Subject: Pallet trucks for our floor chain

Hello,

Our distribution hall is getting a chain that runs in a slot in the floor. We need a hand pallet truck that people load and steer as usual, and that the chain then tows to the next station. We expect to take 400 a year. There is nowhere to charge anything, so the truck must work without electricity.

It carries Euro pallets to EN 13698-1, entered from the short side: two openings 227.5 mm wide and 100 mm high, with a 145 mm block between them. Under tow the load is 1,200 kg, centred 600 mm along the forks. Away from the line the same truck must lift and carry 2,500 kg by hand. Raised, the pallet should clear the floor by at least 80 mm. With 1,200 kg on, that should take no more than 15 strokes and 200 N at the handle. No load may come down faster than 0.15 m/s, and it must stay up when nobody touches the truck.

The slot is 25 mm wide and free to 60 mm below the floor. The chain's dogs have their tops 26 mm below the floor and run at up to 27 m/min. They pick up trucks that stand still. The tightest curve has a radius of 1.8 m. Readers in the floor identify each truck by a passive radio tag, which must sit within 50 mm of the floor.

If a truck runs into a person or a parked pallet, it must come off the chain by itself, within 50 mm of touching and at no more than 250 N. Staff must also be able to take it off the chain from either side, and leave it off.

Please keep the truck under 1,850 mm long with its handle upright, and under 120 kg. The hall is dry but dusty, and the floor is washed weekly.

Regards

---

**What the line and the pallet ask**

Two loads govern. By hand the truck lifts 2,500 kg, or 24.5 kN. Under tow a dog moving at 0.45 m/s meets a standing 1,300 kg, truck included, which is 0.5 × 1,300 × 0.45² = 132 J to absorb. The steady pull is small: at 2 to 3 % rolling resistance, 250 to 400 N.

The pallet fixes the forks. I make them 160 wide and 540 over both, so they stand 220 apart around the 145 block and leave 30 mm at each outer side. Their top is at 85 when lowered, 15 under the pallet's deck, and at 200 when raised. They are 1,150 long.

**Where the tow pin hangs**

The pin could hang on the fork frame, but that rises 115 mm and would pull it out of the slot. On the crossbar it would stay low but not steer. So it hangs on the pump, which turns with the steering wheels and stays down. The pin runs 205 mm ahead of the steering axis and leads the wheels round the curve. With the load rollers 1,202 mm behind that axis, a 1.8 m curve needs about asin(1,202 / 1,790) = 42° of steering.

The pin is 20 mm thick, slides in a sleeve and drops 45 mm into the slot by its weight, which laps the dog by 19. Toward both ends of the lift the pump leans forward, by up to 2.4° at the top, and there 205 × sin 2.4° sinks the pin another 8.5 mm. That leaves it inside the 60 mm slot, but every release has to allow for it.

**The jolt**

If the pin were held rigidly, its own bending would be the only spring, about 4.9 kN/mm. The jolt would be 0.45 × √(4.9 MN/m × 1,300 kg) = 36 kN, far beyond any 20 mm pin. So the pin's housing hangs on a hinge 238 mm above the floor, and its foot pulls through a polyurethane spring of 354 N/mm. The spring is set 2 mm, or 700 N. The steady pull brings 400 × 274 / 166 = 660 N to it, so on paper it only just stays shut; the polyurethane will settle, and how far the draw nut must then be reset has to be tested.

At 24 mm of stroke it holds 26 × 354 = 9.2 kN, which is 5.6 kN at the dog. It has then taken about 119 J, and the pin's bending 3 J. That chain and truck take the other 10 J isn't shown; if they don't, the buffer must grow. The pin bends where it leaves its lower bush: 5,600 N × 98 mm / 762 mm³ = 720 MPa. That calls for 42CrMo4, induction hardened from the tip to past that bush.

**Letting go on contact**

A flap hinged at its top would hardly move if it were pushed near the hinge. I stand the bumper on a parallelogram of 130 mm links, so it stays upright and a push at any height moves it back. Two ramps on it lift a collar under the pin's sleeve by 32 mm over 38 mm of stroke. The pin is off the dog after 23 mm where the pump stands upright, about a third of the way up, and after 27.5 / 0.84 = 33 mm with the forks fully up. Ball bearings on the collar keep the push down. The bumper's lower edge is 36 above the floor, because at 68 the toe of a shoe would pass under it toward the pin. At full lift the pump's lean takes 330 × sin 2.4° = 14 of that and leaves 22.

A U-shaped handle on the same sleeve carries a loop on each side, 160 mm apart. Pulled up 80 mm, it rests on two spring-loaded pawls and the truck is free of the line.

**Pump and lift**

The load rises as far as the ram does, so with the frame's weight and friction the ram needs 13.8 kN for 1,200 kg and 27.5 kN for 2,500 kg. A 36 mm ram has 1,018 mm², which gives 13.5 and 27 MPa. The relief valve is set to 30 MPa. The cylinder is weakest at its seal pocket, where the wall is 4.5 mm: 30 × (27.5² + 23²) / (27.5² − 23²) = 170 MPa, which S355 takes.

The tiller's 80° moves the plunger 38.6 mm. A 16 mm plunger would need just over 15 strokes. A 20 mm one would need about 340 N at the handle under 2,500 kg. I take 18 mm: 12 strokes, about (3,435 + 650) × 30 / 804 = 150 N under 1,200 kg and 280 N under 2,500 kg. The 650 N is the return spring at mid-stroke.

Trapped oil holds the load. A 1 mm jet limits lowering: 0.7 × 0.785 mm² × 238 m/s / 1,018 mm² = 0.13 m/s under 2,500 kg. Ports in the ram end the lift at 115 mm by letting the oil back to the tank, so further pumping does not load the frame.

The control lever has three settings: lift, neutral and lower. From lower, which is held by hand, it springs back and a ball detent should stop it at neutral. A 4 mm rod in the tiller and a short roller chain through the tiller's pivot pin work the valve. There are no hoses; the oil runs in drilled galleries.

**Forks and linkage**

Each fork has one 80 mm nylon roller on a 145 mm lever. Under 2,500 kg a roller carries up to 24.5 × 800 / 1,157 / 2 = 8.5 kN on two 6204 bearings, each good for 6.55 kN static. The lever's 36 mm crank turns this into about 34 kN in each push rod. A rod 20 × 36 and 925 long buckles at about 58 kN. Its bar runs 36 below the head's pin, which makes 34 kN × 36 mm / 4,320 mm³ + 34 kN / 720 mm² = 330 MPa. Rods, sockets and eye bolts are 42CrMo4, which yields at about 750. So are the 20 mm pivot pins, but at the inner block they see about 25 kN × 22 mm / 785 mm³ = 700 MPa: they must be thicker, unless a closer sum clears them. The crank comes within 1 mm of the fork's top, so the deck has a window there.

The forks are channels folded from 4 mm S355, with 30 × 6 strips along their lower edges. I estimate up to 220 MPa in forks and frame head, with higher peaks at weld ends.

**Making 400 a year**

At this number I avoid dies. Plates are laser cut and folded, and pins and valve parts are turned. The crossbar is sand cast in ductile iron, with the steering hub and stops in one piece; the hood over the ram is cast steel. Both need draft and machined seats. The bumper is 8 mm polypropylene sheet bent hot, and the control lever is sintered nylon. Bearings, seals, bushes, the buffer and the detent's ball plunger are bought.

For the washed, dusty floor, most of the tow gear is zinc plated, wheels and load rollers run on sealed bearings, the steering's thrust bearing is greased through a nipple, the main pivots run in PTFE-lined bushes, and the tank breathes through a membrane.

**Assembly and service**

Weldments are welded, reamed and coated before anything is fitted. The pump is built first, then crossbar and wheels, then the frame with its linkage comes down over the ram. The tiller follows, and its chain is linked through a hatch in the tube. The tow gear is built on the bench and held by four screws. The suction and load valves form one cartridge, tested before it goes in. The pin below the tiller's pivot slides out to give access to plunger and valve.

**Check against the brief**

- Euro pallet: met, with 15 mm of height and 30 mm at each outer side.
- 1,200 kg towed and 2,500 kg by hand: pump and push rods hold by calculation; the pivot pins are not yet shown to, and the frame is to be tested by a proof load.
- Clearance under the pallet: met, 100 mm.
- Strokes and handle force: met by calculation, 12 and about 150 N.
- Lowering speed: 0.13 m/s by calculation, but 0.147 if the jet's coefficient is 0.8 and not 0.7; to be measured under 2,500 kg, and the jet made smaller if need be.
- Load stays up: to be tested, with the lever let go from lower under 2,500 kg.
- Slot and curve: met. The pin reaches 54 mm deep at full lift, and 42° of the 83° lock is used.
- Pick-up at 27 m/min: to be tested; the pin's 720 MPa leaves no room for a faster chain.
- Release within 50 mm: met only at the bumper's flat middle, 33 mm at worst in the line's curves; not yet shown on its wings, whose own bending comes on top and is still to be worked out; missed beside, below and above it. The force, estimated at 180 N, is to be tested.
- Release by either side, and staying off: met, with a loop on each side and the parked pin at least 80 − 45 − 8.5 = 26.5 mm above the floor.
- Radio tag: met, its underside is 28 mm above the floor.
- Length: 1,680 mm as drawn; to be checked with the yielding bumper, which must add less than 170 mm. Mass: about 100 kg by estimate, to be weighed with the brake and the wider bumper.
- Dust and washing: to be tested.
- No electricity: met, chain, hand pump and springs do all the work.

Besides the pivot pins, the weak spots are in the safety gear. The bumper is at most 450 mm wide and the pallet 800, so at least 175 mm on each side is unguarded, as is anything lower than 36 mm or higher than 307 mm: there the release target is missed. Before any truck goes on the chain, the bumper must cover the pallet's full 800 mm, in the curves too, and close the gaps below and above; its shape, and the steering lock it costs by hand, have to be worked out. A released truck has no brake and rolls on for 132 J / 250 to 400 N, or 0.3 to 0.5 m. Before the first tow the bumper must also trip a spring-loaded brake on the steering wheels, which may bite only while the pin is clear of the dogs, since the pull of a braked truck would jam it, and yield until the truck stands; stopping distance and push have to be worked out, and tested against the 250 N. The model has none of these changes yet: it still has the narrow bumper, with the gaps below and above it, and no brake. The bumper's wings limit the steering to 83° each way, and past 74° a wing meets a fork before the stroke ends, and bends.

design.py (build123d, millimetres) builds the pieces and their assembly, and ends with product, the parts list, where each made piece names the folder of its shop programs. Its other words: bodies: what moves as one, the first standing still; joins: how the copies of a body hold; joints: a tree, each at 0 in the pose drawn; stops: copies that meet at the end of a range; loops: pins that close a linkage; couples: gears, screws, belts and cables; followers: pushed along until they touch; rolls: how it runs on the floor; springs: their two ends; cables: drawn only; order: each copy with the way it comes from, and how far; show: about six seconds of the product at work; along: threaded on before the wire is fixed; digs: goes into the ground; in_place: wound, tied or threaded where it sits; carries: the load of its use; yearly: how many are made in a year; spec: the ratings, loads, sizes and flows of such a product; drives: what moves each axis; tools: tool points with their payload. Part 1 of 4:

FILE: design.py
"""Hand pallet truck with tow gear for a chain that runs in a floor slot. The origin lies on the floor under the steering axis; the forks trail toward +y."""
import math
from bisect import bisect
from functools import cache
from itertools import accumulate

from build123d import *


def sin(a): return math.sin(math.radians(a))
def cos(a): return math.cos(math.radians(a))
def tan(a): return math.tan(math.radians(a))
def polar(r, a): return r * cos(a), r * sin(a)
def turned(p, a): return p[0] * cos(a) - p[1] * sin(a), p[0] * sin(a) + p[1] * cos(a)


RUN = 0.04  # running fit, off the shaft
PLATED = 0.08  # the same, where chrome or zinc takes up a part of it
PRESS = 0.03  # press fit, onto the shaft
EDGE_BREAK = 0.3  # the chamfer on the open cut edges of plates too long to tumble; their programs cut it, and it is not drawn
SIDES = (-1, 1)

# Forks: they suit the 227.5 openings of a Euro pallet (EN 13698-1)
LOWERED, STROKE, LIFT = 85, 115, 35  # fork top when down, whole lift, lift as it stands
TOP = LOWERED + LIFT
OVERRUN = 7  # past the whole lift, the ram's bypass has so far to open before the rocker's arms land
FORK_X, FORK_W, FORK_H, FORK_T, FORK_R = 190, 160, 50, 4, 5
FORK_FRONT, HEEL_Y, FORK_L = 80, 200, 1150  # length
TIP_Y = HEEL_Y + FORK_L
NOSE_Y, NOSE_R, NOSE_ROOT_H, NOSE_TIP_H = 1255, 60, 44, 18
WINDOW_Y0, WINDOW_Y1, WINDOW_W = 995, 1215, 110
END_T, END_DROP = 8, 13  # end plate, and how far its top lies under the fork's top where the rocker works
WELL_X0, WELL_X1, WELL_Y = 128, 183, 194  # opening for the rocker's lever
TIE_T, STRIP_W, STRIP_T, STRIP_L = 8, 30, 6, 932  # cross tie, and the strips that stiffen the forks' lower edges

# Head of the frame
SLOPE, SIDE_X, SIDE_T, SIDE_R, SIDE_MEETS = 56, 245, 6, 8, 25  # SIDE_X: inner face at the foot; SIDE_MEETS: how far up the hood
SIDE_FRONT, FRONT_LEAN, SIDE_FLANGE, GUSSET = 103, 7, 21, 50
HEEL_LEAN, HEEL_T, HEEL_R = 14, 5, 5
RIB_Z, RIB_PITCH, RIB_H, RIBS = 43, 41, 3.5, 3  # RIB_Z: above the forks
HOOD_Z, HOOD_H, HOOD_R, HOOD_EDGE, HOOD_WALL, DRAFT = 410, 58, 34, 27, 11, 1.5
HOOD_REAR = HEEL_Y - (HOOD_Z - TOP) * tan(HEEL_LEAN)
KEEPER_Z, KEEPER_WAY = 445.5, -45  # the set screw that keeps the ram in the hood
PLATE_W, PLATE_H, PLATE_T, PLATE_Z = 56, 70, 1, 328  # type plate

# Rocker and fork linkage
SHAFT_Y, SHAFT_Z, SHAFT_D, BOSS_D, BOSS_END = 149, 167, 25, 38, 257
STUB_Y, STUB_Z, STUB_D, STUB_IN = -5, 180, 20, 17
ARM_X, ARM_T, ARM_EYE, HUB_R, KNEE_Y, KNEE_Z = 140, 20, 23, 26, 90, 206
PULLER_THREAD, PULLER_TAP, PULLER_DRILL = 8, 14, 17  # a screw in the stub pin's end turns it to line up its cross hole, and draws it
ROCKER_D, ROCKER_END, LUG_R, LUG_T, BRACKET_T = 38, 182, 16, 10, 10
ROD_T, ROD_H, ROD_DROP, ROD_PIN_D, ROD_PIN_L, ROD_PIN_HOLE, EYE_X = 20, 36, 18, 16, 45, 5, 159.5  # a rod carries 16.5 kN under 1200 kg and 34 under 2500, and would buckle at 58
ROD_X = ARM_X + ARM_T / 2 + 0.5 + ROD_T / 2
LUG_X = ROD_X + ROD_T / 2 + 0.5 + LUG_T / 2
BOSS_X = ROCKER_END + 2
BOSS_PIN_X = BOSS_END - 10
LEVER_PIN = polar(40, -105)  # from the rocker shaft
PIVOT_Y, PIVOT_Z, PIVOT_D, LEVER_D, LEVER_HALF, LEVER_L = 1060, TOP - 52, 20, 32, 54, 145
CRANK_PIN = polar(36, 85)  # from the roller lever's pivot
ROLLER_D, ROLLER_W, CHEEK_T, CRANK_T, BLOCK_T = 80, 78, 12, 15, 20
SHIM_T, ROLLER_PLAY, NYLON_PRESS = 1.5, 1, 0.4  # the play takes up weld pull and paint; the bearings stay tight when the nylon is warm and damp
EYE_R, EYE_W, EYE_L, EYE_THREAD, EYE_PLAIN, EYE_BUSH_L = 16, 20, 80, 16, 36, 20
ROLLER_AT = (math.sqrt(LEVER_L**2 - (PIVOT_Z - ROLLER_D / 2) ** 2), ROLLER_D / 2 - PIVOT_Z)
CHEEK_X = (ROLLER_W + ROLLER_PLAY) / 2 + SHIM_T + CHEEK_T / 2
BLOCK_X = FORK_W / 2 - FORK_T - BLOCK_T / 2
CRANK_X = EYE_X + EYE_W / 2 + 0.5 + CRANK_T / 2
HEAD_Y, HEAD_Z = SHAFT_Y + LEVER_PIN[0], SHAFT_Z + LEVER_PIN[1]
EYE_Y, EYE_Z = PIVOT_Y + CRANK_PIN[0], PIVOT_Z + CRANK_PIN[1]
SOCKET_D, SOCKET_L, SOCKET_BACK, SOCKET_LAP = 22, 55, 54, 35  # SOCKET_BACK: its mouth from the eye
LEVER_DROP = math.degrees(math.asin((STROKE - LIFT - ROLLER_AT[1]) / LEVER_L) + math.asin(ROLLER_AT[1] / LEVER_L))  # its swing to full lift
PUNCH_D, PUNCH_AT = 6, turned(CRANK_PIN, -LEVER_DROP)  # holes through which the pivot's spring pins, and at full lift the rod's pin, are driven out
NOSE_ROLLER_Y, NOSE_ROLLER_Z, NOSE_ROLLER_D, NOSE_GAP, NOSE_LUG_T = 1292, TOP - 49, 40, 32, 5

# Crossbar and steering wheels
BAR_HALF, BAR_PARTING, HUB_BOTTOM, HUB_TOP, THRUST_Z = 129, 190, 156, 216, 198
THRUST_BALL, THRUST_H = 7.938, 14  # 51110
BAR_ROWS = [(0, 48, 185, 214), (45, 45, 185, 214), (82, 35, 185, 213), (98, 31, 176, 210), (113, 29, 159, 206), (134, 28, 157, 203)]  # x, half width, underside, top
WHEEL_D, WHEEL_W, WHEEL_X, RIM_D, TYRE_R = 180, 50, 60, 152, 8  # with the forks down, the steered tyres pass the rocker's tube by over 5
BEARING_BORE, BEARING_OD, BEARING_W, BEARING_FIT, SPACER_L = 20, 47, 14, 0.012, 12  # 6204, in a seat of M7
STEM_D, STEM_FOOT, STEM_FLOOR, FOOT_SCREW_Y = 50, 44, 147, 14
STEM_COLLAR_D, STEM_BEVEL = 64, 6  # the collar is bevelled for a butt weld to the pump's base, which bears 98 MPa at 300 bar
AXLE_CLIP = STEM_D / 2 + 2 * SPACER_L + 2 * BEARING_W
NIPPLE_Y, NIPPLE_Z, NIPPLE_SPOT = 42, THRUST_Z + THRUST_H / 2, 12  # it greases the thrust bearing
STEER = 83
TONGUE_HALF, TONGUE_Y, STOP_LUG_R, STOP_LUG_L, STOP_LUG_W, STOP_LUG_TOP = 24, -46, 58, 16, 14, 222.5  # the tow tab's tongue, and the crossbar's lugs that stop it

# Pump
BASE_Z, BASE_TOP, FLOOR_Z, LID_Z, LID_SEAT, LID_TOP = 224, 278, 274, 340, 346, 365
PUMP_HALF, PUMP_FRONT, PUMP_REAR, FRONT_R, REAR_R, TANK_IN, TANK_T = 46, -135, 37, 17, 40, 5, 3
RATED_BAR, RELIEF_BAR = 270, 300
RAM_D, RAM_NECK, RAM_FOOT, RAM_TOP, BALL_D, BALL_Z = 36, 24, STEM_FLOOR + LIFT, 452, 16, 450
CYLINDER_D, CYLINDER_SPIGOT, CYLINDER_Z, CYLINDER_TOP, GLAND_Z, GLAND_THREAD, GLAND_TOP = 55, 44, 262, 365.5, 348, 50, 372
CYLINDER_NECK, NECK_TOP = 48, 326  # the neck leaves room for the torch and a 4 mm fillet round its foot
GLAND_D, GLAND_PINS, WIPER_Z = 60, 26, GLAND_TOP - 4
# A bypass ends the lift: two ports in the ram pass the lip of its seal, and the oil runs back to the tank through the gland and the cylinder's wall.
BYPASS_D, BYPASS_BORE, SEAL_LIP_Z = 1.5, 14, GLAND_Z - 6
BYPASS_UP = SEAL_LIP_Z - STEM_FLOOR - STROKE  # the ports, from the ram's foot
BYPASS_DEPTH, RAM_CENTRE = BYPASS_UP + 2, 15  # the bore, and the depth of the 60 degree centre in its mouth
DRAIN_D, DRAIN_Z, DRAIN_TOP, DRAIN_ROOM_D = 2, GLAND_Z + 2.5, GLAND_Z + 4, 58  # the return holes, and the rooms round the gland's nose and round the cylinder
RAM_RING_Z, GLAND_GROOVE_W, GLAND_SEAT, GLAND_LEAD = 357, 2.8, 4, 0.8  # an O-ring on the ram and one over the gland's thread keep that oil in
RING_CORD, RING_FIT, RING_SEAT, RING_DOWN, LEAD_IN = 2, 0.3, 5, 3, 1.2  # O-ring seats: RING_FIT over the thread, so deep, the ring's middle so far down, behind a lead-in of 30 degrees
PORT_SEAT, PORT_LAND, PORT_PLAY, PORT_GROOVE, BACK_UP_T = 7.5, 3, 0.05, 4, 1.3  # under pump pressure the seat is bored, a land fits it, and a PTFE ring backs up the O-ring
PLUNGER_Y, PLUNGER_D, PLUNGER_FOOT, BARREL_Z, BARREL_TOP, BARREL_SEAL, BARREL_CLIP, BARREL_THREAD = -95, 18, 275, 257.5, 308, 290, 304.5, 30
SPRING_FOOT, SPRING_TOP, PLATE_TOP, CAP_Z, CAP_CLIP, CAP_D, CAP_BUSH_L = 258, 349, 352.5, 354, 360, 52, 10
CAP_GROOVE_D, CAP_CLIP_W, CAP_RING_Z, CAP_RING_W = 55, 2.15, 357, 2.8  # the lid's grooves for the cap's circlip and its O-ring
SPRING_SEAT_D, SPRING_SEAT_W = 43, 6
VALVE_Y, POCKET_Z, NOSE_Z, CONE_FOOT, SEAT_Z, SUCTION_Z, VALVE_TOP, VALVE_THREAD, VALVE_CAP_THREAD = -45, 228, 229, 231.5, 242, 267, 292, 18, 24
VALVE_BORE, VALVE_BORE_TOP, NOSE_RING, NOSE_CORD, NOSE_RING_Z, SEAT_D, CONE_BORE = 15, 248, 12.5, 1.5, 244, 10, 10.5  # the cartridge's nose
PORT_D, CHECK_D, GALLERY_D, PUMP_GALLERY_Z, RAM_GALLERY_Z, CHAMBER_Z = 5.5, 8, 7, 252, 237, 230
SEAT_H, LOAD_PORT, JET_Y, JET_L, JET_D = 4.8, 4.5, -RAM_D / 2 - 3, 8, 1  # the jet holds lowering to 0.13 m/s under 2500 kg, 0.09 under 1200, 0.02 empty
OIL_PLUG = (-33, -19)  # for 0.3 litre of ISO 32 oil; the tank is sealed, and breathes through this plug
CHECK_Z = SUCTION_Z - math.sqrt(CHECK_D**2 - PORT_D**2) / 2
RELIEF_Y, RELIEF_SEAT, RELIEF_FACE, RELIEF_OUT, RELIEF_PORT = -70, -8, -44, -20, 2.5  # the spring holds the ball on that port with 147 N
RELIEF_THREAD, RELIEF_TAP, RELIEF_SCREW_L, RELIEF_SPOT, COPPER_T = 12, 18, 25, 22, 1.5  # the screw is set to 300 bar on test, 130 bar a turn, and locked by its cap
RELIEF_BALL = RELIEF_SEAT - math.sqrt(CHECK_D**2 - RELIEF_PORT**2) / 2
RELEASE_D, RELEASE_GAP, RELEASE_CLIP = 5, 0.4, 343  # the gap to the suction ball is set by the lever's screw
RELEASE_T, RELEASE_HUB, TOE_Y, TOE_Z, TOE_POINT = 10, 13, 17, 3.5, 3.8  # TOE: the point of that screw, from the lever's pivot
CHAIN_H, CHAIN_LINK_W, CHAIN_HOLE, CHAIN_END = 4, 4, 1.6, 2.3  # roller chain 03, 5 x 2.5, 2.2 kN: a connecting link at each end takes an eye so wide, with such a hole, that ends so far past it
HORN_ARM, HORN_WAY, HORN_ROOT = 16.5, 170, 12.5  # where the chain is linked to the release lever, and where its horn is milled down to the link's width
HORN = polar(HORN_ARM, HORN_WAY)
VALVE_CAP_Z = RELEASE_CLIP + 1.2

# Tiller
TILLER_Y, TILLER_Z, TILLER_H, TILLER_LEAN, TILLER_SWING, PIN_D = -68, 414, 1230, 1.5, 80, 20
STOP_Y, STOP_Z, EAR_X, EAR_T, EAR_R = -63, 383, 37.5, 15, 28
TUBE_W, TUBE_D, TUBE_T, TUBE_R, TUBE_Y, TUBE_FOOT = 50, 25, 2, 4, 8, 34  # TUBE_Y, TUBE_FOOT: from the pivot
LOOP_D, LOOP_T, LOOP_HALF, LOOP_R, CROWN_R, CROWN, LOOP_RISE, LOOP_FOOT = 25, 2, 171, 60, 400, 9, 41, 538
LOOP_TOP = TILLER_H - TILLER_Z - LOOP_D / 2
FOOT_T, FOOT_H, FOOT_R, FOOT_BOSS_D, FOOT_BOSS_L = 4, 156, 31, 30, 15
ROLLER_CRANK, PRESS_D, PRESS_PIN_D = polar(30, 140), 20, 10
PLUNGER_TOP = TILLER_Z + ROLLER_CRANK[1] - PRESS_D / 2
PLUNGER_STROKE = ROLLER_CRANK[1] - turned(ROLLER_CRANK, TILLER_SWING)[1]
CONTROL_X, CONTROL_Z, CONTROL_DROOP, CONTROL_SWING, CONTROL_W, SHANK = -10, 734, 14, 38, 20, 7  # SHANK: half its height
CONTROL_NEUTRAL = 19  # the lever's three settings: latched at 0 to lift, resting on the detent's ball here, and held by hand at its full swing to lower
PULL_ARM, PULL_D, PULL_FOOT, PULL_THREAD, PULL_GUIDE_Z, BARREL_NUT_D = 11, CHAIN_LINK_W, 70, 16, 125, 8  # the control rod
HATCH_W, HATCH_H, HATCH_R = 26, 40, 12  # in the tube's rear wall: the chain is linked to the rod through it
TUBE_PIN_L = 26  # the spring pins fill both walls of the tube
DETENT_THREAD, DETENT_L, DETENT_BALL, DETENT_STROKE, DETENT_WAY = 12, 22, 8, 2.5, 70  # a ball plunger in the tube, which points at the lever's pivot
DETENT_ARM, DETENT_PIN_D, DETENT_IN = 22, 8, 2  # the pin on the lever's tail, and how far it pushes the ball in
DETENT_BLOCK_W, DETENT_BLOCK_H, DETENT_BLOCK_PINS = 33, 12, 11
CONTROL_ROWS = [(40, 8, -6, 6), (55, 9, -8, 7), (78, 11, -16, 4), (100, 11, -20, -2), (118, 9, -23, -11), (130, 6, -26, -18)]  # x, half width, underside, top

# Tow gear
TOW_Y, TOW_D = -205, 20
TOW_DROP, TOW_PARK, TOW_TRAVEL = 45, 80, 83  # into the slot; the handle on its latch, and at its stop
TOW_FREE = 32  # the bumper's lift: the dog overlaps the pin by 19, or by 27.5 when the pump leans at full lift, and the lifted tip still runs in the slot
TOW_STEP, TOW_SHANK, TOW_THREAD, TOW_NUT_H, JAM_NUT_H = 305, 16, 10, 10, 5  # the step lies at the upper bush, where the pin hardly bends
TOW_PLAY, SLEEVE_D = 0.2, 25  # with that play the pin bends under the dog without cramping in its bushes
HOUSING_W, HOUSING_T, HOUSING_R, HOUSING_Z, HOUSING_TOP, GUIDE_T, POST_SCREW_X = 50, 4, 4, 62, 306, 20, 15
HOUSING_FRONT = TOW_Y - HOUSING_W / 2
TOW_FOOT_T, TAB_T, TAB_SCREW_X, TAB_SCREW_Y, TAG_Y, TAG_PITCH = 10, 6, 32, -104, -100, 44
# The dog picks up the standing truck, 1300 kg, at up to 0.45 m/s. So the housing hangs on a hinge, and its foot pulls through a buffer: the jolt is 3.7 kN at 0.3 m/s and 5.6 at 0.45, or 480 and 720 MPa in the hardened pin.
HINGE_Y, HINGE_Z, CLEVIS_D, CLEVIS_L, CLEVIS_END, HINGE_BUSH_L = -169, 238, 12, 60, 5.5, 15  # clevis pins ISO 2341
TOW_POST_T, TOW_POST_Z, TOW_POST_PLAY, ANCHOR_T, ANCHOR_TOP, JAW_TOP = 20, 92, 0.5, 16, 120, 110  # the housing's lower jaws straddle the post, and rest on the anchor plate
DRAW_Y, DRAW_D, DRAW_L, DRAW_THREAD_L, DRAW_EYE_D, DRAW_EYE_W = -174, 12, 130, 36, 25, 14  # eye bolt DIN 444
BUFFER_D, BUFFER_BORE, BUFFER_L, BUFFER_SET, BUFFER_STROKE, BUFFER_PLATE_D, BUFFER_PLATE_T = 40, 13.5, 80, 2, 24, 45, 6  # ISO 10069, 354 N/mm; set so far, it stays shut under the steady pull
ANCHOR_Y, DRAW_Z = HINGE_Y + TOW_POST_T / 2, HOUSING_Z + GUIDE_T / 2
BUFFER_Y = ANCHOR_Y + ANCHOR_T
BUFFER_END = BUFFER_Y + BUFFER_L - BUFFER_SET
JOLT_SWING = math.degrees(math.asin(BUFFER_STROKE / (HINGE_Z - DRAW_Z)))
TAB_NECK, CHIN_L, CHIN_H = 16, 11, 11  # tab and pump base clear the rocker's arms at full lift and full lock
PEG_Z, PEG_D, PEG_L, PEG_IN, COLLAR_T, CAM_ROLLER_D, CAM_ROLLER_W = 112, 8, 24, 11, 20, 22, 7  # the pegs carry 608 bearings
SLEEVE_Z = PEG_Z + COLLAR_T / 2
HANDLE_Z, HANDLE_W, HANDLE_T, HANDLE_R, HANDLE_HALF, HANDLE_LEAN, HANDLE_L = 312, 38, 8, 10, 56, 5, 282
GRIP_D, GRIP_R, GRIP_L, GRIP_BACK, GRIP_TILT = 10, 26, 80, 22, 6
POST_Y, POST_T, POST_Z, POST_TOP, HEAD_SCREW_X, HEAD_SCREW_Z = TOW_Y + 21, 6, 284, 404, 9, 395
LATCH_Y, LATCH_Z, LATCH_W, LATCH_T, LATCH_TIP, LATCH_TOP, LATCH_REACH, LATCH_SWING = TOW_Y - 17, 411, 50, 3, 287, 429, 14, 20
PAWL_X, PAWL_T, PAWL_TOOTH, LATCH_SCREW_Z, LATCH_PIN_D = 17, 10, 6, 419, 6
COIL_WIRE, COIL_R, COIL_TURNS, COIL_PITCH, COIL_PRELOAD = 1.6, 4.1, 12, 1.8, 110  # the latch's closing spring fills the room between the pawls: 380 N mm, 3.1 N at the plate's tip
BUMPER_Y, BUMPER_T, BUMPER_FLAT, BUMPER_R, BUMPER_Z0, BUMPER_Z1, BUMPER_W0, BUMPER_W1, BUMPER_CORNER = -324, 8, 85, 180, 36, 307, 450, 385, 18
BOLT_X, BOLT_Z = 71, (100, 196)
CARRIER_T, CARRIER_Z = 4, 70
CARRIER_Y = BUMPER_Y + BUMPER_T + CARRIER_T
# The bumper stands on a parallelogram, so it stays upright and a push at any height trips it: about 180 N under tow. Its ramps lift the pin evenly, 0.84 of its stroke.
BUMPER_STROKE = 38  # to a stop that leaves the latch free, and the linkage clear of crossbar and rocker at full lock; past 74 degrees of lock a wing meets the fork first, and bends
SWING_Y, SWING_Z, SWING_L = (-200, -250), 73, 130  # the fixed pivots of the links and of the arms, and their length
SWING_X, SWING_T, SWING_R, SWING_PIN_D, SWING_SLEEVE_L, SWING_GAP = 35, 8, 12, 12, 9.5, 0.2  # SWING_X: the faces that carry the pivots
SWING_TIE_ARM, SWING_TIE_D, RAMP_T, RAMP_WEB, RAMP_LIP, RAMP_RUN_ON = 32, 16, 8, 10, 12, (-1, 1.5)
STOP_PLATE_Z, STOP_PLATE_H, STOP_PLATE_T = 135, 50, 8
SWING_LEAN = math.degrees(math.asin(BUMPER_STROKE / 2 / SWING_L))
BUMPER_SWING = 2 * SWING_LEAN
SWING_TOP, SWING_TIE = polar(SWING_L, 90 + SWING_LEAN), polar(SWING_TIE_ARM, 90 + SWING_LEAN)
RAMP = [(0, 0), (-BUMPER_STROKE / 2, TOW_FREE / 2 - SWING_L + SWING_TOP[1]), (-BUMPER_STROKE, TOW_FREE)]  # the roller's way along it

# Springs: wire, outside diameter, active coils, free length, fitted length
SPRINGS = {"pump": (5.3, 48, 6.25, 111, SPRING_TOP - SPRING_FOOT), "suction": (0.5, 7.4, 7, 18, 15), "cone": (0.5, 7, 3, 10, 7), "relief": (1.8, 9.8, 5, 19.5, 16),
           "release": (0.8, 7.6, 20, 63, RELEASE_CLIP - VALVE_TOP), "bumper": (2, 33, 14, 220, HOUSING_TOP - GUIDE_T - SLEEVE_Z)}


# ---------------------------------------------------------------- sketch helpers
def edges_through(points, closed):
    """Lines through (x, y) or (x, y, size): a positive size rounds that corner, a negative one chamfers it."""
    spots, ends = [Vector(p[0], p[1]) for p in points], []
    for k, (point, here) in enumerate(zip(points, spots)):
        size = point[2] if len(point) > 2 else 0
        if not size:
            ends.append((here, None, here))
            continue
        back, on = (spots[k - 1] - here).normalized(), (spots[(k + 1) % len(spots)] - here).normalized()
        half = back.get_angle(on) / 2
        reach = size / tan(half) if size > 0 else -size
        ends.append((here + back * reach, here + (back + on).normalized() * (size / sin(half) - size) if size > 0 else None, here + on * reach))
    edges = []
    for k, (first, crown, last) in enumerate(ends):
        if first != last:
            edges.append(Edge.make_line(first, last) if crown is None else Edge.make_three_point_arc(first, crown, last))
        if (closed or k < len(ends) - 1) and (ends[(k + 1) % len(ends)][0] - last).length > 1e-6:
            edges.append(Edge.make_line(last, ends[(k + 1) % len(ends)][0]))
    return edges


def outline(points, plane=Plane.XY):
    """The face inside those points, looking along the plane's normal."""
    if sum(a[0] * b[1] - a[1] * b[0] for a, b in zip(points, [*points[1:], points[0]])) < 0:
        points = points[::-1]
    return plane * Face(Wire(edges_through(points, True)))


def both(points):
    """The right half of an outline, and its mirror image."""
    return [*points, *[(-p[0], *p[1:]) for p in points[::-1] if p[0]]]


def half(*points):
    """The half section (radius, height) of a round piece."""
    return outline(points, Plane.XZ)


def bent(points, t, plane=Plane.XY):
    """The section of a sheet whose middle runs through (x, y, inside radius)."""
    spots, walls = [Vector(p[0], p[1]) for p in points], ([], [])
    ways = [(b - a).normalized() for a, b in zip(spots, spots[1:])]
    for point, here, before, after in zip(points, spots, [ways[0], *ways], [*ways, ways[-1]]):
        mean = (before + after).normalized()
        for wall, side in zip(walls, SIDES):
            corner = here + Vector(-mean.Y, mean.X) * (side * t / 2 / mean.dot(before))
            wall.append((corner.X, corner.Y, point[2] + t * (side * before.cross(after).Z < 0) if len(point) > 2 else 0))
    return outline(walls[0] + walls[1][::-1], plane)


def skin(points, plane, trim):
    """The middle faces of a formed sheet: a line through (x, y, radius), drawn out square to its plane and trimmed by a solid."""
    strips = [Face.extrude(plane.offset(-400) * edge, plane.z_dir * 800) for edge in edges_through(points, False)]
    return [face for strip in strips for face in (strip & trim).faces()]


def wrapped(*circles):
    """Corner points of the outline round circles (x, y, radius), counter-clockwise."""
    points = []
    for before, (x, y, r), after in zip([circles[-1], *circles], circles, [*circles[1:], circles[0]]):
        a, b = (math.degrees(math.atan2(q[1] - p[1], q[0] - p[0]) - math.acos((p[2] - q[2]) / math.dist(p[:2], q[:2]))) for p, q in ((before, (x, y, r)), ((x, y, r), after)))
        sweep = (b - a) % 360
        points += [(x + u, y + v, r) for u, v in (polar(r / cos(sweep / 4), a + sweep * f) for f in (0.25, 0.75))]
    return points


def drill(at, along, d, depth, point=True):
    """The room that a drill of 118 degrees leaves; without its point, that of a flat drill or a mill."""
    return Plane(at, z_dir=along) * Solid.revolve(half((0, 0), (d / 2, 0), (d / 2, depth), (0, depth + point * d / 2 / tan(59))), 360, Axis.Z)


def tapped(at, along, d, pitch, depth, drilled=0):
    """A thread at its major diameter, and the core hole beyond it."""
    return [drill(at, along, d, depth, False), *([drill(at, along, d - pitch, drilled)] if drilled else [])]


def ring_seat(at, d, depth, lead=LEAD_IN):
    """A bore down from that point, with a lead-in of 30 degrees for an O-ring."""
    return Plane(at, z_dir=(0, 0, -1)) * Solid.revolve(half((0, 0), (d / 2 + lead * tan(30), 0), (d / 2, lead), (d / 2, depth), (0, depth)), 360, Axis.Z)


def cut(*tools):
    add(list(tools), mode=Mode.SUBTRACT)


def holes_across(d, *spots):
    """Holes along x through (y, z)."""
    cut(*[drill((-300, y, z), (1, 0, 0), d, 600) for y, z in spots])


def holes_down(d, *spots):
    """Holes along z through (x, y)."""
    cut(*[drill((x, y, 500), (0, 0, -1), d, 1000) for x, y in spots])


def hole_along(d, x, z):
    """A hole along y."""
    cut(drill((x, -300, z), (0, 1, 0), d, 600))


SPANS = 20  # of each half of a section


def section(x, y0, y1, z0, z1, n, mid, slope):
    """The outline across X at x. n: 2 an ellipse, 6 nearly square, above and below mid; both halves lean in from mid by slope, the draft."""
    y, wide, edges = (y0 + y1) / 2, (y1 - y0) / 2, []
    for high, power in zip((z1 - mid, z0 - mid), n):
        lean = min(slope * abs(high), 0.6 * wide)
        turns = [k * math.pi / 400 for k in range(401)]
        rise = [abs(math.sin(t)) ** (2 / power) if 0 < k < 400 else 0 for k, t in enumerate(turns)]
        fine = [Vector(x, y + (wide - lean * r) * math.copysign(abs(math.cos(t)) ** (2 / power), math.cos(t)), mid + high * r) for t, r in zip(turns, rise)]
        run = [0, *accumulate((b - a).length for a, b in zip(fine, fine[1:]))]
        spots = [(bisect(run, s := run[-1] * k / SPANS) - 1, s) for k in range(1, SPANS)]
        points = [fine[0], *(fine[i] + (fine[i + 1] - fine[i]) * ((s - run[i]) / (run[i + 1] - run[i])) for i, s in spots), fine[-1]]
        ways = [Vector(0, -lean, way * high).normalized() * (run[-1] / SPANS) for way in (1, -1)]
        edges.append(Edge.make_spline(points, ways, parameters=list(range(SPANS + 1)), scale=False))
    return Wire(edges)


def lofted(rows, n, mid=None, count=24):
    """A smooth solid along X through rows (x, half width, underside, top), at even steps on curves that never overshoot them."""
    steps = [b[0] - a[0] for a, b in zip(rows, rows[1:])]
    rates = [[(v - u) / h for u, v in zip(a, b)] for a, b, h in zip(rows, rows[1:], steps)]
    slopes = [rates[0], *([2 * p * q / (p + q) if p * q > 0 else 0 for p, q in zip(a, b)] for a, b in zip(rates, rates[1:])), rates[-1]]
    wires = []
    for i in range(count):
        s, k = i * sum(steps) / (count - 1), 0
        while k < len(steps) - 1 and s > steps[k]:
            s, k = s - steps[k], k + 1
        t, h = s / steps[k], steps[k]
        x, wide, z0, z1 = ((1 + 2 * t) * (1 - t) ** 2 * a + t * (1 - t) ** 2 * h * p + t * t * (3 - 2 * t) * b + t * t * (t - 1) * h * q for a, b, p, q in zip(rows[k], rows[k + 1], slopes[k], slopes[k + 1]))
        wires.append(section(x, -wide, wide, z0, z1, n, (z0 + z1) / 2 if mid is None else mid, tan(3)))
    return Solid.make_loft(wires)


# ---------------------------------------------------------------- frame
def fork_punch_holes(side):
    """Mouth and way: two in the deck, and one in the inner wall."""
    return [*[((edge * BLOCK_X, PIVOT_Y, 0), (0, 0, -1)) for edge in SIDES], ((-side * FORK_W / 2, PIVOT_Y + PUNCH_AT[0], PIVOT_Z - TOP + PUNCH_AT[1]), (side, 0, 0))]


def fork_window():
    return outline(both([(WINDOW_W / 2, WINDOW_Y0, 20), (WINDOW_W / 2, WINDOW_Y1, 20)]))


@cache
def make_fork(side):
    """Origin: on the top face, in the fork's middle, level with the steering axis."""
    wall, flat = (FORK_W - FORK_T) / 2, FORK_W / 2 - FORK_T - FORK_R
    with BuildPart() as fork:
        channel = bent([(-wall, -FORK_H), (-wall, -FORK_T / 2, FORK_R), (wall, -FORK_T / 2, FORK_R), (wall, -FORK_H)], FORK_T, Plane.XZ.offset(-NOSE_Y))
        extrude(channel, NOSE_Y - FORK_FRONT)
        (x, y, _), tip = nose_line(FORK_T + 0.02)
        extrude(outline(both([(flat, NOSE_Y), (flat, y + (tip[1] - y) * (x - flat) / (x - tip[0])), tip])), -FORK_T)
        extrude(outline([(NOSE_Y - 70, -FORK_H), (NOSE_Y, -FORK_H), (NOSE_Y, -NOSE_ROOT_H)], Plane.YZ), FORK_W, both=True, mode=Mode.SUBTRACT)  # the lead-in to the nose
        extrude(fork_window(), -FORK_T, mode=Mode.SUBTRACT)
        x0, x1 = side * (WELL_X0 - FORK_X), side * (WELL_X1 - FORK_X)
        extrude(outline([(x0, FORK_FRONT), (x1, FORK_FRONT), (x1, WELL_Y, 12), (x0, WELL_Y, 12)]), -FORK_T, mode=Mode.SUBTRACT)
        holes_across(PIVOT_D + 4, (PIVOT_Y, PIVOT_Z - TOP))
        cut(*[drill(spot, way, PUNCH_D, FORK_T + 1) for spot, way in fork_punch_holes(side)])
    return fork.part


def make_fork_left(): return make_fork(-1)
def make_fork_right(): return make_fork(1)


def nose_line(inset):
    """Root and tip corner of the nose's right half, that far inside its outer face."""
    root, centre = (FORK_W / 2, NOSE_Y), (0, TIP_Y - NOSE_R)
    lean = math.degrees(math.acos(NOSE_R / math.dist(root, centre)) - math.atan2(centre[1] - root[1], root[0]))
    r = NOSE_R - inset
    return (root[0] - inset * cos(lean), root[1] - inset * sin(lean), 0), (r * tan((90 - lean) / 2), centre[1] + r, r)


@cache
def make_nose_band():
    """Origin as the fork's."""
    root, tip = nose_line(FORK_T / 2)
    lean = math.degrees(math.atan2(root[0] - tip[0], tip[1] - root[1]))
    root = (root[0] - 1.5 * sin(lean), root[1] + 1.5 * cos(lean))
    apex = (0, tip[1] + tip[0] / tan(lean), tip[2])
    with BuildPart(mode=Mode.PRIVATE) as taper:
        extrude(outline([(NOSE_Y - 5, 0), (TIP_Y, 0), (TIP_Y, -NOSE_TIP_H), (NOSE_Y - 5, -NOSE_ROOT_H)], Plane.YZ), FORK_W, both=True)
    with BuildPart() as band:
        thicken(skin([root, apex, (-root[0], root[1])], Plane.XY, taper.part), FORK_T / 2, both=True)
    return band.part


@cache
def make_end_plate():
    """It closes the right fork; turned round, the left. Origin: the middle of the fork's top."""
    wide, x0, x1 = FORK_W / 2 - FORK_T - 0.1, WELL_X0 - FORK_X, WELL_X1 - FORK_X
    with BuildPart() as plate:
        extrude(outline([(-wide, -FORK_H), (wide, -FORK_H), (wide, -FORK_T, FORK_R), (x1, -FORK_T), (x1, -END_DROP, 1.5), (x0, -END_DROP, 1.5), (x0, -FORK_T), (-wide, -FORK_T, FORK_R)], Plane.XZ), END_T / 2, both=True)
    return plate.part


@cache
def make_cross_tie():
    with BuildPart() as tie:
        Box(2 * FORK_X - FORK_W, TIE_T, FORK_H, align=(Align.CENTER, Align.MAX, Align.MAX))
    return tie.part


@cache
def make_fork_strip():
    with BuildPart() as strip:
        Box(STRIP_W, STRIP_L, STRIP_T, align=(Align.CENTER, Align.MIN, Align.MIN))
    return strip.part


HEEL_FOOT = HEEL_T * sin(HEEL_LEAN) / 2


def heel_middle(z, forward=0):
    """(y, z) in the middle of the heel plate, from the heel's corner on the forks."""
    return -z * tan(HEEL_LEAN) - (HEEL_T / 2 + forward) / cos(HEEL_LEAN), z


@cache
def make_heel_plate():
    ribs = [(*heel_middle(RIB_Z + k * RIB_PITCH / 2, RIB_H * (k % 2)), HEEL_R + HEEL_T / 2) for k in range(2 * RIBS + 1)]
    edge = lambda z: (SIDE_X - 0.5 - z / tan(SLOPE), z)
    notch = HOOD_Z - TOP - HEEL_FOOT
    with BuildPart(mode=Mode.PRIVATE) as gable:
        extrude(outline(both([edge(HEEL_FOOT), edge(notch + 16), (HOOD_R + 0.2, notch + 16), (HOOD_R + 0.2, notch)]), Plane.XZ), 200, both=True)
    with BuildPart() as plate:
        thicken(skin([heel_middle(-10), *ribs, heel_middle(notch + 30)], Plane.YZ, gable.part), HEEL_T / 2, both=True)
    return plate.part


@cache
def make_side(side):
    """Origin: on the steering axis, level with the forks' top."""
    middle = SIDE_X + SIDE_T / 2 / sin(SLOPE)  # where the middle of the web would meet the forks
    up, out = Vector(-cos(SLOPE), 0, sin(SLOPE)), Vector(sin(SLOPE), 0, cos(SLOPE))
    along, back = up * cos(FRONT_LEAN) - Vector(0, sin(FRONT_LEAN), 0), up * sin(FRONT_LEAN) + Vector(0, cos(FRONT_LEAN), 0)
    foot, head, lip = SIDE_T / 2 * cos(SLOPE), HOOD_R - SIDE_MEETS * tan(DRAFT) + SIDE_T / 2 * sin(SLOPE), SIDE_X - (SIDE_FLANGE - SIDE_T) / sin(SLOPE)
    with BuildPart(mode=Mode.PRIVATE) as trim:
        extrude(outline([(middle + 20, foot), (SIDE_X - GUSSET, foot), (SIDE_X - GUSSET, (lip - SIDE_X + GUSSET) * tan(SLOPE), 10), (head, (lip - head) * tan(SLOPE)), (head, 400), (middle + 20, 400)], Plane.XZ), 300, both=True)
        extrude(outline([(0, 0), (HEEL_Y, 0), (HEEL_Y - 400 * tan(HEEL_LEAN), 400), (0, 400)], Plane.YZ), 300, both=True, mode=Mode.INTERSECT)
    with BuildPart() as member:
        profile = Plane(Vector(middle, SIDE_FRONT + SIDE_T / 2, 0) + along * 200, x_dir=back, z_dir=along)
        thicken(skin([(200, 0), (0, 0, SIDE_R + SIDE_T / 2), (0, -80 * profile.y_dir.dot(out))], profile, trim.part), SIDE_T / 2, both=True)
        with BuildSketch(Plane((middle - (SHAFT_Z - TOP) / tan(SLOPE), SHAFT_Y, SHAFT_Z - TOP), x_dir=up, z_dir=out)):
            SlotOverall(BOSS_D / sin(SLOPE) + SIDE_T / tan(SLOPE) + 0.2, BOSS_D + 0.4)
        extrude(amount=SIDE_T, both=True, mode=Mode.SUBTRACT)
        if side < 0:
            mirror(about=Plane.YZ, mode=Mode.REPLACE)
    return member.part


def make_side_left(): return make_side(-1)
def make_side_right(): return make_side(1)


@cache
def hood_body():
    """Origin: on the steering axis, in the hood's underside."""
    wall = [(HOOD_R, 0), (HOOD_R - HOOD_H * tan(DRAFT), HOOD_H, HOOD_EDGE)]
    with BuildPart() as hood:
        extrude(outline(both(wall), Plane.XZ), -HOOD_REAR)
        revolve(outline([(0, 0), *wall, (0, HOOD_H)], Plane.XZ), Axis.Z, -180)
        extrude(outline([(HOOD_REAR, 0), (HOOD_REAR - HOOD_H * tan(HEEL_LEAN), HOOD_H, 6), (HOOD_R, HOOD_H), (HOOD_R, HOOD_H + 5), (HOOD_REAR + 5, HOOD_H + 5), (HOOD_REAR + 5, 0)], Plane.YZ), 50, both=True, mode=Mode.SUBTRACT)
    return hood.part


@cache
def hood_pocket():
    """The cored room behind the ram's seat"""
    deep, wide, front, rear = HOOD_H - HOOD_WALL, HOOD_R - HOOD_WALL, HOOD_R - 4, HOOD_REAR - HOOD_WALL
    with BuildPart() as pocket:
        extrude(outline([(front, 0), (rear, 0), (rear - deep * tan(HEEL_LEAN), deep), (front + deep * tan(4), deep)], Plane.YZ), HOOD_R, both=True)
        extrude(outline(both([(wide, 0), (wide - deep * tan(6), deep)]), Plane.XZ), -HOOD_REAR, mode=Mode.INTERSECT)
        fillet([edge for edge in pocket.edges() if edge.center().Z > 1], 11)
    return pocket.part


BALL_APEX = BALL_D / 2 / sin(59)  # from the ball's centre to the tip of each seat
HOOD_BORE_STEP, HOOD_BORE_TOP = 447, 454  # the bore is wider under the step, where the ram leans


@cache
def make_hood():
    with BuildPart() as hood:
        add(hood_body())
        cut(hood_pocket())
        cut(drill((0, 0, 0), (0, 0, 1), RAM_D + 5, HOOD_BORE_STEP - HOOD_Z, False), drill((0, 0, 0), (0, 0, 1), RAM_D + 1, HOOD_BORE_TOP - HOOD_Z, False))
        cut(drill((0, 0, 0), (0, 0, 1), BALL_D + 0.5, BALL_Z + BALL_APEX - HOOD_Z - (BALL_D + 0.5) / 2 / tan(59)))
        cut(drill((0, 0, KEEPER_Z - HOOD_Z), (*polar(1, KEEPER_WAY), 0), 6, 50))
    return hood.part


@cache
def make_shaft_boss():
    with BuildPart() as boss:
        length = BOSS_END - BOSS_X
        revolve(half((SHAFT_D / 2, 0), (BOSS_D / 2, 0, -0.5), (BOSS_D / 2, length, -1.5), (SHAFT_D / 2, length, -0.5)), Axis.Z)
        hole_along(6, 0, BOSS_PIN_X - BOSS_X)
    return boss.part


@cache
def make_shaft_bracket():
    """Origin: the rocker shaft."""
    foot, heel = TOP - SHAFT_Z, lambda z: HEEL_Y - SHAFT_Y - z * tan(HEEL_LEAN) - HEEL_T / cos(HEEL_LEAN)
    with BuildPart() as bracket:
        extrude(outline([(-32, foot), (heel(0) - 4, foot), (heel(4), foot + 4), (heel(RIB_Z - 5), foot + RIB_Z - 5), (HUB_R - 6, HUB_R, 22), (-HUB_R, HUB_R, 24)], Plane.YZ), BRACKET_T / 2, both=True)
        holes_across(BOSS_D + 0.3, (0, 0))
    return bracket.part


@cache
def make_pivot_block():
    """Origin: the roller lever's pivot."""
    high = TOP - FORK_T - FORK_R - 1 - PIVOT_Z
    with BuildPart() as block:
        extrude(outline(both([(36, high), (36, TOP - FORK_H - PIVOT_Z), (14, -19, 14)]), Plane.YZ), BLOCK_T / 2, both=True)
        holes_across(PIVOT_D, (0, 0))
        holes_across(PUNCH_D, PUNCH_AT)
        holes_down(5, (0, 0))
    return block.part


@cache
def make_nose_lug():
    high = TOP - FORK_T - NOSE_ROLLER_Z
    with BuildPart() as lug:
        extrude(outline(both([(20, high), (11, -13, 10)]), Plane.YZ), NOSE_LUG_T / 2, both=True)
        holes_across(8.5, (0, 0))
    return lug.part


@cache
def make_type_plate():
    with BuildPart() as plate:
        with BuildSketch():
            RectangleRounded(PLATE_W, PLATE_H, 3)
        extrude(amount=PLATE_T)
    return plate.part


# ---------------------------------------------------------------- rocker and fork linkage
def tube_section(outside, bore, seat, seat_length, reach):
    """A tube with a bush's seat in each end."""
    ends = [(bore / 2, reach - seat_length), (seat / 2, reach - seat_length), (seat / 2, reach, -0.5), (outside / 2, reach, -0.5)]
    return half(*ends, *[(r, -z, *more) for r, z, *more in ends[::-1]])


def pin_section(d, z0, z1, edge=1):
    return half((0, z0), (d / 2, z0, -edge), (d / 2, z1, -edge), (0, z1))


def swing(lift):
    """Degrees by which the rocker has turned in the frame at that lift."""
    span, arm = math.hypot(SHAFT_Y, BALL_Z - SHAFT_Z), (STUB_Y - SHAFT_Y, STUB_Z - SHAFT_Z)
    corner = lambda s: math.degrees(math.acos((span**2 + math.hypot(*arm) ** 2 - STUB_Y**2 - (BALL_Z - STUB_Z + s) ** 2) / (2 * span * math.hypot(*arm))))
    return corner(lift) - corner(0)


@cache
def make_rocker_tube():
    with BuildPart() as tube:
        revolve(tube_section(ROCKER_D, 26, 28, 22, ROCKER_END), Axis.Z)
    return tube.part


@cache
def make_rocker_arm():
    """Origin: the rocker shaft. Its lower edge lands on the fork's end plate if the frame is raised past the bypass."""
    eye = (STUB_Y - SHAFT_Y, STUB_Z - SHAFT_Z)
    under = turned((FORK_FRONT - SHAFT_Y, TOP - END_DROP - SHAFT_Z), -swing(STROKE + OVERRUN - LIFT))[1]
    throat, knee = (-HUB_R - 6, under), (KNEE_Y - SHAFT_Y, KNEE_Z - SHAFT_Z)
    rear = wrapped((*throat, 0), (*LEVER_PIN, LUG_R), (0, 0, HUB_R + 1), (*knee, 0))[2:6]
    with BuildPart() as arm:
        extrude(outline([(eye[0] - ARM_EYE, under, ARM_EYE - 1), (*throat, 10), *rear, (*knee, 40), (eye[0] - ARM_EYE, eye[1] + ARM_EYE, ARM_EYE - 1)], Plane.YZ), ARM_T / 2, both=True)
        holes_across(ROCKER_D + 0.3, (0, 0))
        holes_across(STUB_D, eye)
        holes_across(ROD_PIN_D, LEVER_PIN)
        cut(drill((0, eye[0], 100), (0, 0, -1), 6, 200))
    return arm.part


@cache
def make_rocker_lug():
    """A saddle under the tube, so that the rocker slides out under the side's flange."""
    with BuildPart() as lug:
        extrude(outline(wrapped((0, 0, HUB_R + 1), (*LEVER_PIN, LUG_R)), Plane.YZ), LUG_T / 2, both=True)
        split(bisect_by=Plane.XY.offset(8), keep=Keep.BOTTOM)
        holes_across(ROCKER_D + 0.3, (0, 0))
        holes_across(ROD_PIN_D, LEVER_PIN)
        hole_along(4, 0, LEVER_PIN[1])
    return lug.part


@cache
def make_rocker_shaft():
    with BuildPart() as shaft:
        revolve(pin_section(SHAFT_D - RUN, -BOSS_END, BOSS_END, 1.5), Axis.Z)
        for side in SIDES:
            hole_along(6, 0, side * BOSS_PIN_X)
    return shaft.part


@cache
def make_stub_pin():
    """Origin: the middle of the arm."""
    with BuildPart() as pin:
        revolve(pin_section(STUB_D - RUN, BAR_HALF - STUB_IN - ARM_X, ARM_T / 2), Axis.Z)
        holes_across(6, (0, 0))
        cut(*tapped((0, 0, ARM_T / 2), (0, 0, -1), PULLER_THREAD, 1.25, PULLER_TAP, PULLER_DRILL))
    return pin.part


@cache
def make_rod_pin():
    """Origin: its cross hole."""
    with BuildPart() as pin:
        revolve(pin_section(ROD_PIN_D - RUN, ROD_PIN_HOLE - ROD_PIN_L, ROD_PIN_HOLE), Axis.Z)
        hole_along(4, 0, 0)
    return pin.part


@cache
def make_push_rod():
    """Origin: the pin in the rocker. The head is cranked up, so that the bar passes under the heel."""
    back, bed, low = EYE_Y - HEAD_Y - SOCKET_BACK - SOCKET_L, EYE_Z - HEAD_Z - SOCKET_D / 2, -ROD_DROP - ROD_H
    with BuildPart() as rod:
        extrude(outline([(-LUG_R - 1, LUG_R + 1, LUG_R), (LUG_R - 5, LUG_R + 1, 14), (32, -ROD_DROP, 10), (back, -ROD_DROP), (back, bed), (back + SOCKET_LAP, bed), (back + SOCKET_LAP - 8, low), (5, low, 25), (-LUG_R - 1, -12, 20)], Plane.YZ), ROD_T / 2, both=True)
        holes_across(ROD_PIN_D + 2, (0, 0))
    return rod.part

@cache
def make_rod_socket():
    with BuildPart() as socket:
        revolve(pin_section(SOCKET_D, -SOCKET_L, 0, 0.5), Axis.Z)
        cut(*tapped((0, 0, 0), (0, 0, -1), EYE_THREAD, 2, 34, 42))
    return socket.part


@cache
def make_eye_bolt():
    """Origin: the eye, whose axis is X; the shank points down."""
    shank, corner = EYE_THREAD / 2, 9
    with BuildPart() as bolt:
        revolve(half((0, -EYE_L), (shank, -EYE_L, -1.3), (shank, corner + shank - 2 * EYE_R), (EYE_R, corner - EYE_R), (EYE_R, EYE_R, -corner), (0, EYE_R)), Axis.Z)
        Box(EYE_W, 3 * EYE_R, 3 * EYE_L, mode=Mode.INTERSECT)
        holes_across(ROD_PIN_D + 2, (0, 0))
    return bolt.part


@cache
def make_lever_tube():
    with BuildPart() as tube:
        revolve(tube_section(LEVER_D, 21, 23, 22, LEVER_HALF), Axis.Z)
    return tube.part


@cache
def make_cheek(crank):
    """Origin: the roller lever's pivot. The inner cheek has a horn for the push rod."""
    with BuildPart() as cheek:
        extrude(outline(wrapped((0, 0, LEVER_D / 2 + 6), (*ROLLER_AT, 21), *[(*CRANK_PIN, LUG_R - 1)] * crank), Plane.YZ), CHEEK_T / 2, both=True)
        holes_across(LEVER_D + 0.3, (0, 0))
        holes_across(BEARING_BORE, ROLLER_AT)
        if crank:
            holes_across(ROD_PIN_D, CRANK_PIN)
        else:
            holes_down(5, (0, ROLLER_AT[0]))
    return cheek.part


def make_inner_cheek(): return make_cheek(True)
def make_outer_cheek(): return make_cheek(False)


@cache
def make_crank_lug():
    with BuildPart() as lug:
        extrude(outline(wrapped((0, 0, LEVER_D / 2 + 6.5), (*CRANK_PIN, LUG_R - 1)), Plane.YZ), CRANK_T / 2, both=True)
        holes_across(LEVER_D + 0.3, (0, 0))
        holes_across(ROD_PIN_D, CRANK_PIN)
        hole_along(4, 0, CRANK_PIN[1])
    return lug.part


@cache
def make_pivot_pin():
    with BuildPart() as pin:
        revolve(pin_section(PIVOT_D - RUN, FORK_T - FORK_W / 2, FORK_W / 2 - FORK_T), Axis.Z)
        for side in SIDES:
            holes_across(5, (0, side * BLOCK_X))
    return pin.part


@cache
def make_roller_axle():
    with BuildPart() as axle:
        revolve(pin_section(BEARING_BORE - RUN, -CHEEK_X - CHEEK_T / 2, CHEEK_X + CHEEK_T / 2), Axis.Z)
        holes_across(5, (0, CHEEK_X))
    return axle.part


@cache
def make_load_roller():
    seat, bore = ROLLER_W / 2 - BEARING_W, (BEARING_OD - NYLON_PRESS) / 2
    end = [(BEARING_OD / 2 - 3, seat), (bore, seat), (bore, ROLLER_W / 2, -0.5), (ROLLER_D / 2, ROLLER_W / 2, -3)]
    with BuildPart() as roller:
        revolve(half(*end, *[(r, -z, *more) for r, z, *more in end[::-1]]), Axis.Z)
    return roller.part


@cache
def make_spacer(outside, bore, length):
    with BuildPart() as spacer:
        revolve(half((bore / 2, -length / 2), (outside / 2, -length / 2, -0.3), (outside / 2, length / 2, -0.3), (bore / 2, length / 2)), Axis.Z)
    return spacer.part


def make_roller_spacer(): return make_spacer(26, BEARING_BORE + 0.5, ROLLER_W - 2 * BEARING_W)
def make_wheel_spacer(): return make_spacer(26, BEARING_BORE + 0.5, SPACER_L)
def make_nose_sleeve(): return make_spacer(12.8, 8.2, NOSE_GAP)
def make_swing_sleeve(): return make_spacer(SWING_PIN_D - RUN, 8.2, SWING_SLEEVE_L)
def make_valve_ring(): return make_spacer(CONE_BORE + PRESS, 5.6, CONE_FOOT - NOSE_Z)
def make_guide_ring(): return make_spacer(26 + PRESS, PLUNGER_D, BARREL_CLIP - BARREL_SEAL - 6)
def make_pressure_roller(): return make_spacer(PRESS_D, PRESS_PIN_D + 2, TUBE_W - 1)


@cache
def make_nose_roller():
    reach = NOSE_GAP / 2 - 0.5
    with BuildPart() as roller:
        revolve(half((6.5, -reach), (NOSE_ROLLER_D / 2, -reach, -2), (NOSE_ROLLER_D / 2, reach, -2), (6.5, reach)), Axis.Z)
    return roller.part


# ---------------------------------------------------------------- crossbar and wheels
@cache
def crossbar_body():
    """Origin: on the steering axis, in the parting."""
    rows = [(x, wide, z0 - BAR_PARTING, z1 - BAR_PARTING) for x, wide, z0, z1 in BAR_ROWS]
    return lofted([(-x, *rest) for x, *rest in rows[:0:-1]] + rows, (3.2, 3.8), 0, 33)


def hub_section(stock):
    low, high = HUB_BOTTOM - BAR_PARTING - stock, HUB_TOP - BAR_PARTING + stock
    return [(33 + (low + 5) * tan(DRAFT), low), (33, -5), (33, 1), (42, 1), (42 - (high - 1) * tan(DRAFT), high)]


@cache
def steering_lugs():
    """Each stands where the edge of the tow tab's tongue comes to at full lock."""
    root, edge = 10, BASE_Z - TAB_T - BAR_PARTING
    draft = 2 * (edge - root) * tan(DRAFT)
    with BuildPart() as lugs:
        with BuildSketch(Plane.XY.offset(root)):
            with Locations(*[Rot(0, 0, side * STEER) * Pos(side * (TONGUE_HALF + STOP_LUG_W / 2), -STOP_LUG_R) for side in SIDES]):
                RectangleRounded(STOP_LUG_W + draft, STOP_LUG_L + draft, 2.5)
        extrude(amount=STOP_LUG_TOP - BAR_PARTING - root, taper=DRAFT)
    return lugs.part


STEM_BUSH_D, STEM_BUSH_L = 55, 40


@cache
def make_crossbar():
    hub = hub_section(0)
    with BuildPart() as bar:
        revolve(outline([(0, hub[0][1]), *hub, (0, hub[-1][1])], Plane.YZ), Axis.Z)
        add([crossbar_body(), steering_lugs()])
        Box(2 * BAR_HALF, 200, 200, mode=Mode.INTERSECT)
        holes_down(STEM_BUSH_D, (0, 0))
        cut(drill((0, 0, THRUST_Z - BAR_PARTING), (0, 0, 1), 71, 20, False))
        cut(drill((0, 0, NIPPLE_Z - BAR_PARTING), (0, 1, 0), 6, 60), drill((0, NIPPLE_Y, NIPPLE_Z - BAR_PARTING), (0, 1, 0), NIPPLE_SPOT, 10, False))
        for side in SIDES:
            cut(drill((side * BAR_HALF, STUB_Y, STUB_Z - BAR_PARTING), (-side, 0, 0), STUB_D + 3, STUB_IN + 1, False))
    return bar.part


HUB_IN = STEM_D / 2 + SPACER_L - WHEEL_X  # the inner bearing's face, from the wheel's middle
HUB_OUT = HUB_IN + 2 * BEARING_W + SPACER_L


def wheel_section(bore, stock=0):
    """bore: its points from the outer face inward; stock: what the casting has more on rim and hub."""
    rim, face = RIM_D / 2 + stock, WHEEL_W / 2 + stock
    under = RIM_D / 2 - 8
    return half(*bore, (30 - stock * tan(2), HUB_IN - stock), (30 + (8 - HUB_IN) * tan(2), 8, 3), (38, 8, 4), (45, 13, 4), (under - (13 + WHEEL_W / 2) * tan(2), 13, 3), (under + stock * tan(2), -face), (rim, -face), *[(rim + 1.2, 17)] * bool(stock), (rim, face),
                (under + stock * tan(30), face), (under - 4 * tan(30), WHEEL_W / 2 - 4, 3), (43, WHEEL_W / 2 - 4, 4), (36, HUB_OUT, 4), (30, HUB_OUT), *[(30 - stock, HUB_OUT + stock)] * bool(stock))


@cache
def make_wheel_centre():
    seat, shoulder = (BEARING_OD - BEARING_FIT) / 2, BEARING_OD / 2 - 3
    with BuildPart() as centre:
        revolve(wheel_section([(seat, HUB_OUT, -0.5), (seat, HUB_OUT - BEARING_W), (shoulder, HUB_OUT - BEARING_W), (shoulder, HUB_IN + BEARING_W), (seat, HUB_IN + BEARING_W), (seat, HUB_IN, -0.5)]), Axis.Z)
    return centre.part


@cache
def make_tyre():
    with BuildPart() as tyre:
        revolve(half((RIM_D / 2, -WHEEL_W / 2), (WHEEL_D / 2, -WHEEL_W / 2, TYRE_R), (WHEEL_D / 2, WHEEL_W / 2, TYRE_R), (RIM_D / 2, WHEEL_W / 2)), Axis.Z)
    return tyre.part


def clip_groove(d, root, z, width):
    """The points of a groove in a rising profile."""
    return [(d / 2, z), (root / 2, z), (root / 2, z + width), (d / 2, z + width)]


@cache
def make_wheel_axle():
    r, end = (BEARING_BORE - RUN) / 2, AXLE_CLIP + 4.5
    with BuildPart() as axle:
        revolve(half((0, -end), (r, -end, -1), *clip_groove(2 * r, 19, -AXLE_CLIP - 1.3, 1.3), *clip_groove(2 * r, 19, AXLE_CLIP, 1.3), (r, end, -1), (0, end)), Axis.Z)
        hole_along(8, 0, 0)
    return axle.part


# ---------------------------------------------------------------- pump
def rising(z0, *points):
    """A half section whose heights are given from the floor, about its own origin at z0."""
    return half(*[(r, z - z0, *more) for r, z, *more in points])


def pump_plan(inset=0):
    return outline(both([(PUMP_HALF - inset, PUMP_FRONT + inset, FRONT_R - inset), (PUMP_HALF - inset, PUMP_REAR - inset, REAR_R - inset)]))


STEM_CLIP, STEM_SPIGOT = HUB_BOTTOM - 2.4, 4


@cache
def make_stem():
    r, collar, seat = (STEM_D - RUN) / 2, STEM_COLLAR_D / 2, THRUST_Z + THRUST_H
    with BuildPart() as stem:
        revolve(rising(STEM_FOOT, (0, STEM_FOOT), (r, STEM_FOOT, -1), *clip_groove(2 * r, 47, STEM_CLIP, 2.15), (r, seat), (collar, seat), (collar, BASE_Z, -STEM_BEVEL), (r - 0.1, BASE_Z), (r - 0.1, BASE_Z + STEM_SPIGOT, -0.5),
                       (RAM_D / 2 + 1, BASE_Z + STEM_SPIGOT), (RAM_D / 2 + 1, STEM_FLOOR), (0, STEM_FLOOR)), Axis.Z)
        holes_across(BEARING_BORE, (0, WHEEL_D / 2 - STEM_FOOT))
        hole_along(8, 0, WHEEL_D / 2 - STEM_FOOT)
        for side in SIDES:
            cut(*tapped((0, side * FOOT_SCREW_Y, 0), (0, 0, 1), 10, 1.5, 13, 18))
    return stem.part


BARREL_TAP, BARREL_CORE, VALVE_TAP, VALVE_LEAD, JET_TAP = 17, 21, 17, 0.8, JET_L - JET_Y + 2
BARREL_HEX, VALVE_HEX = 32, 13  # their sockets pass through the lid
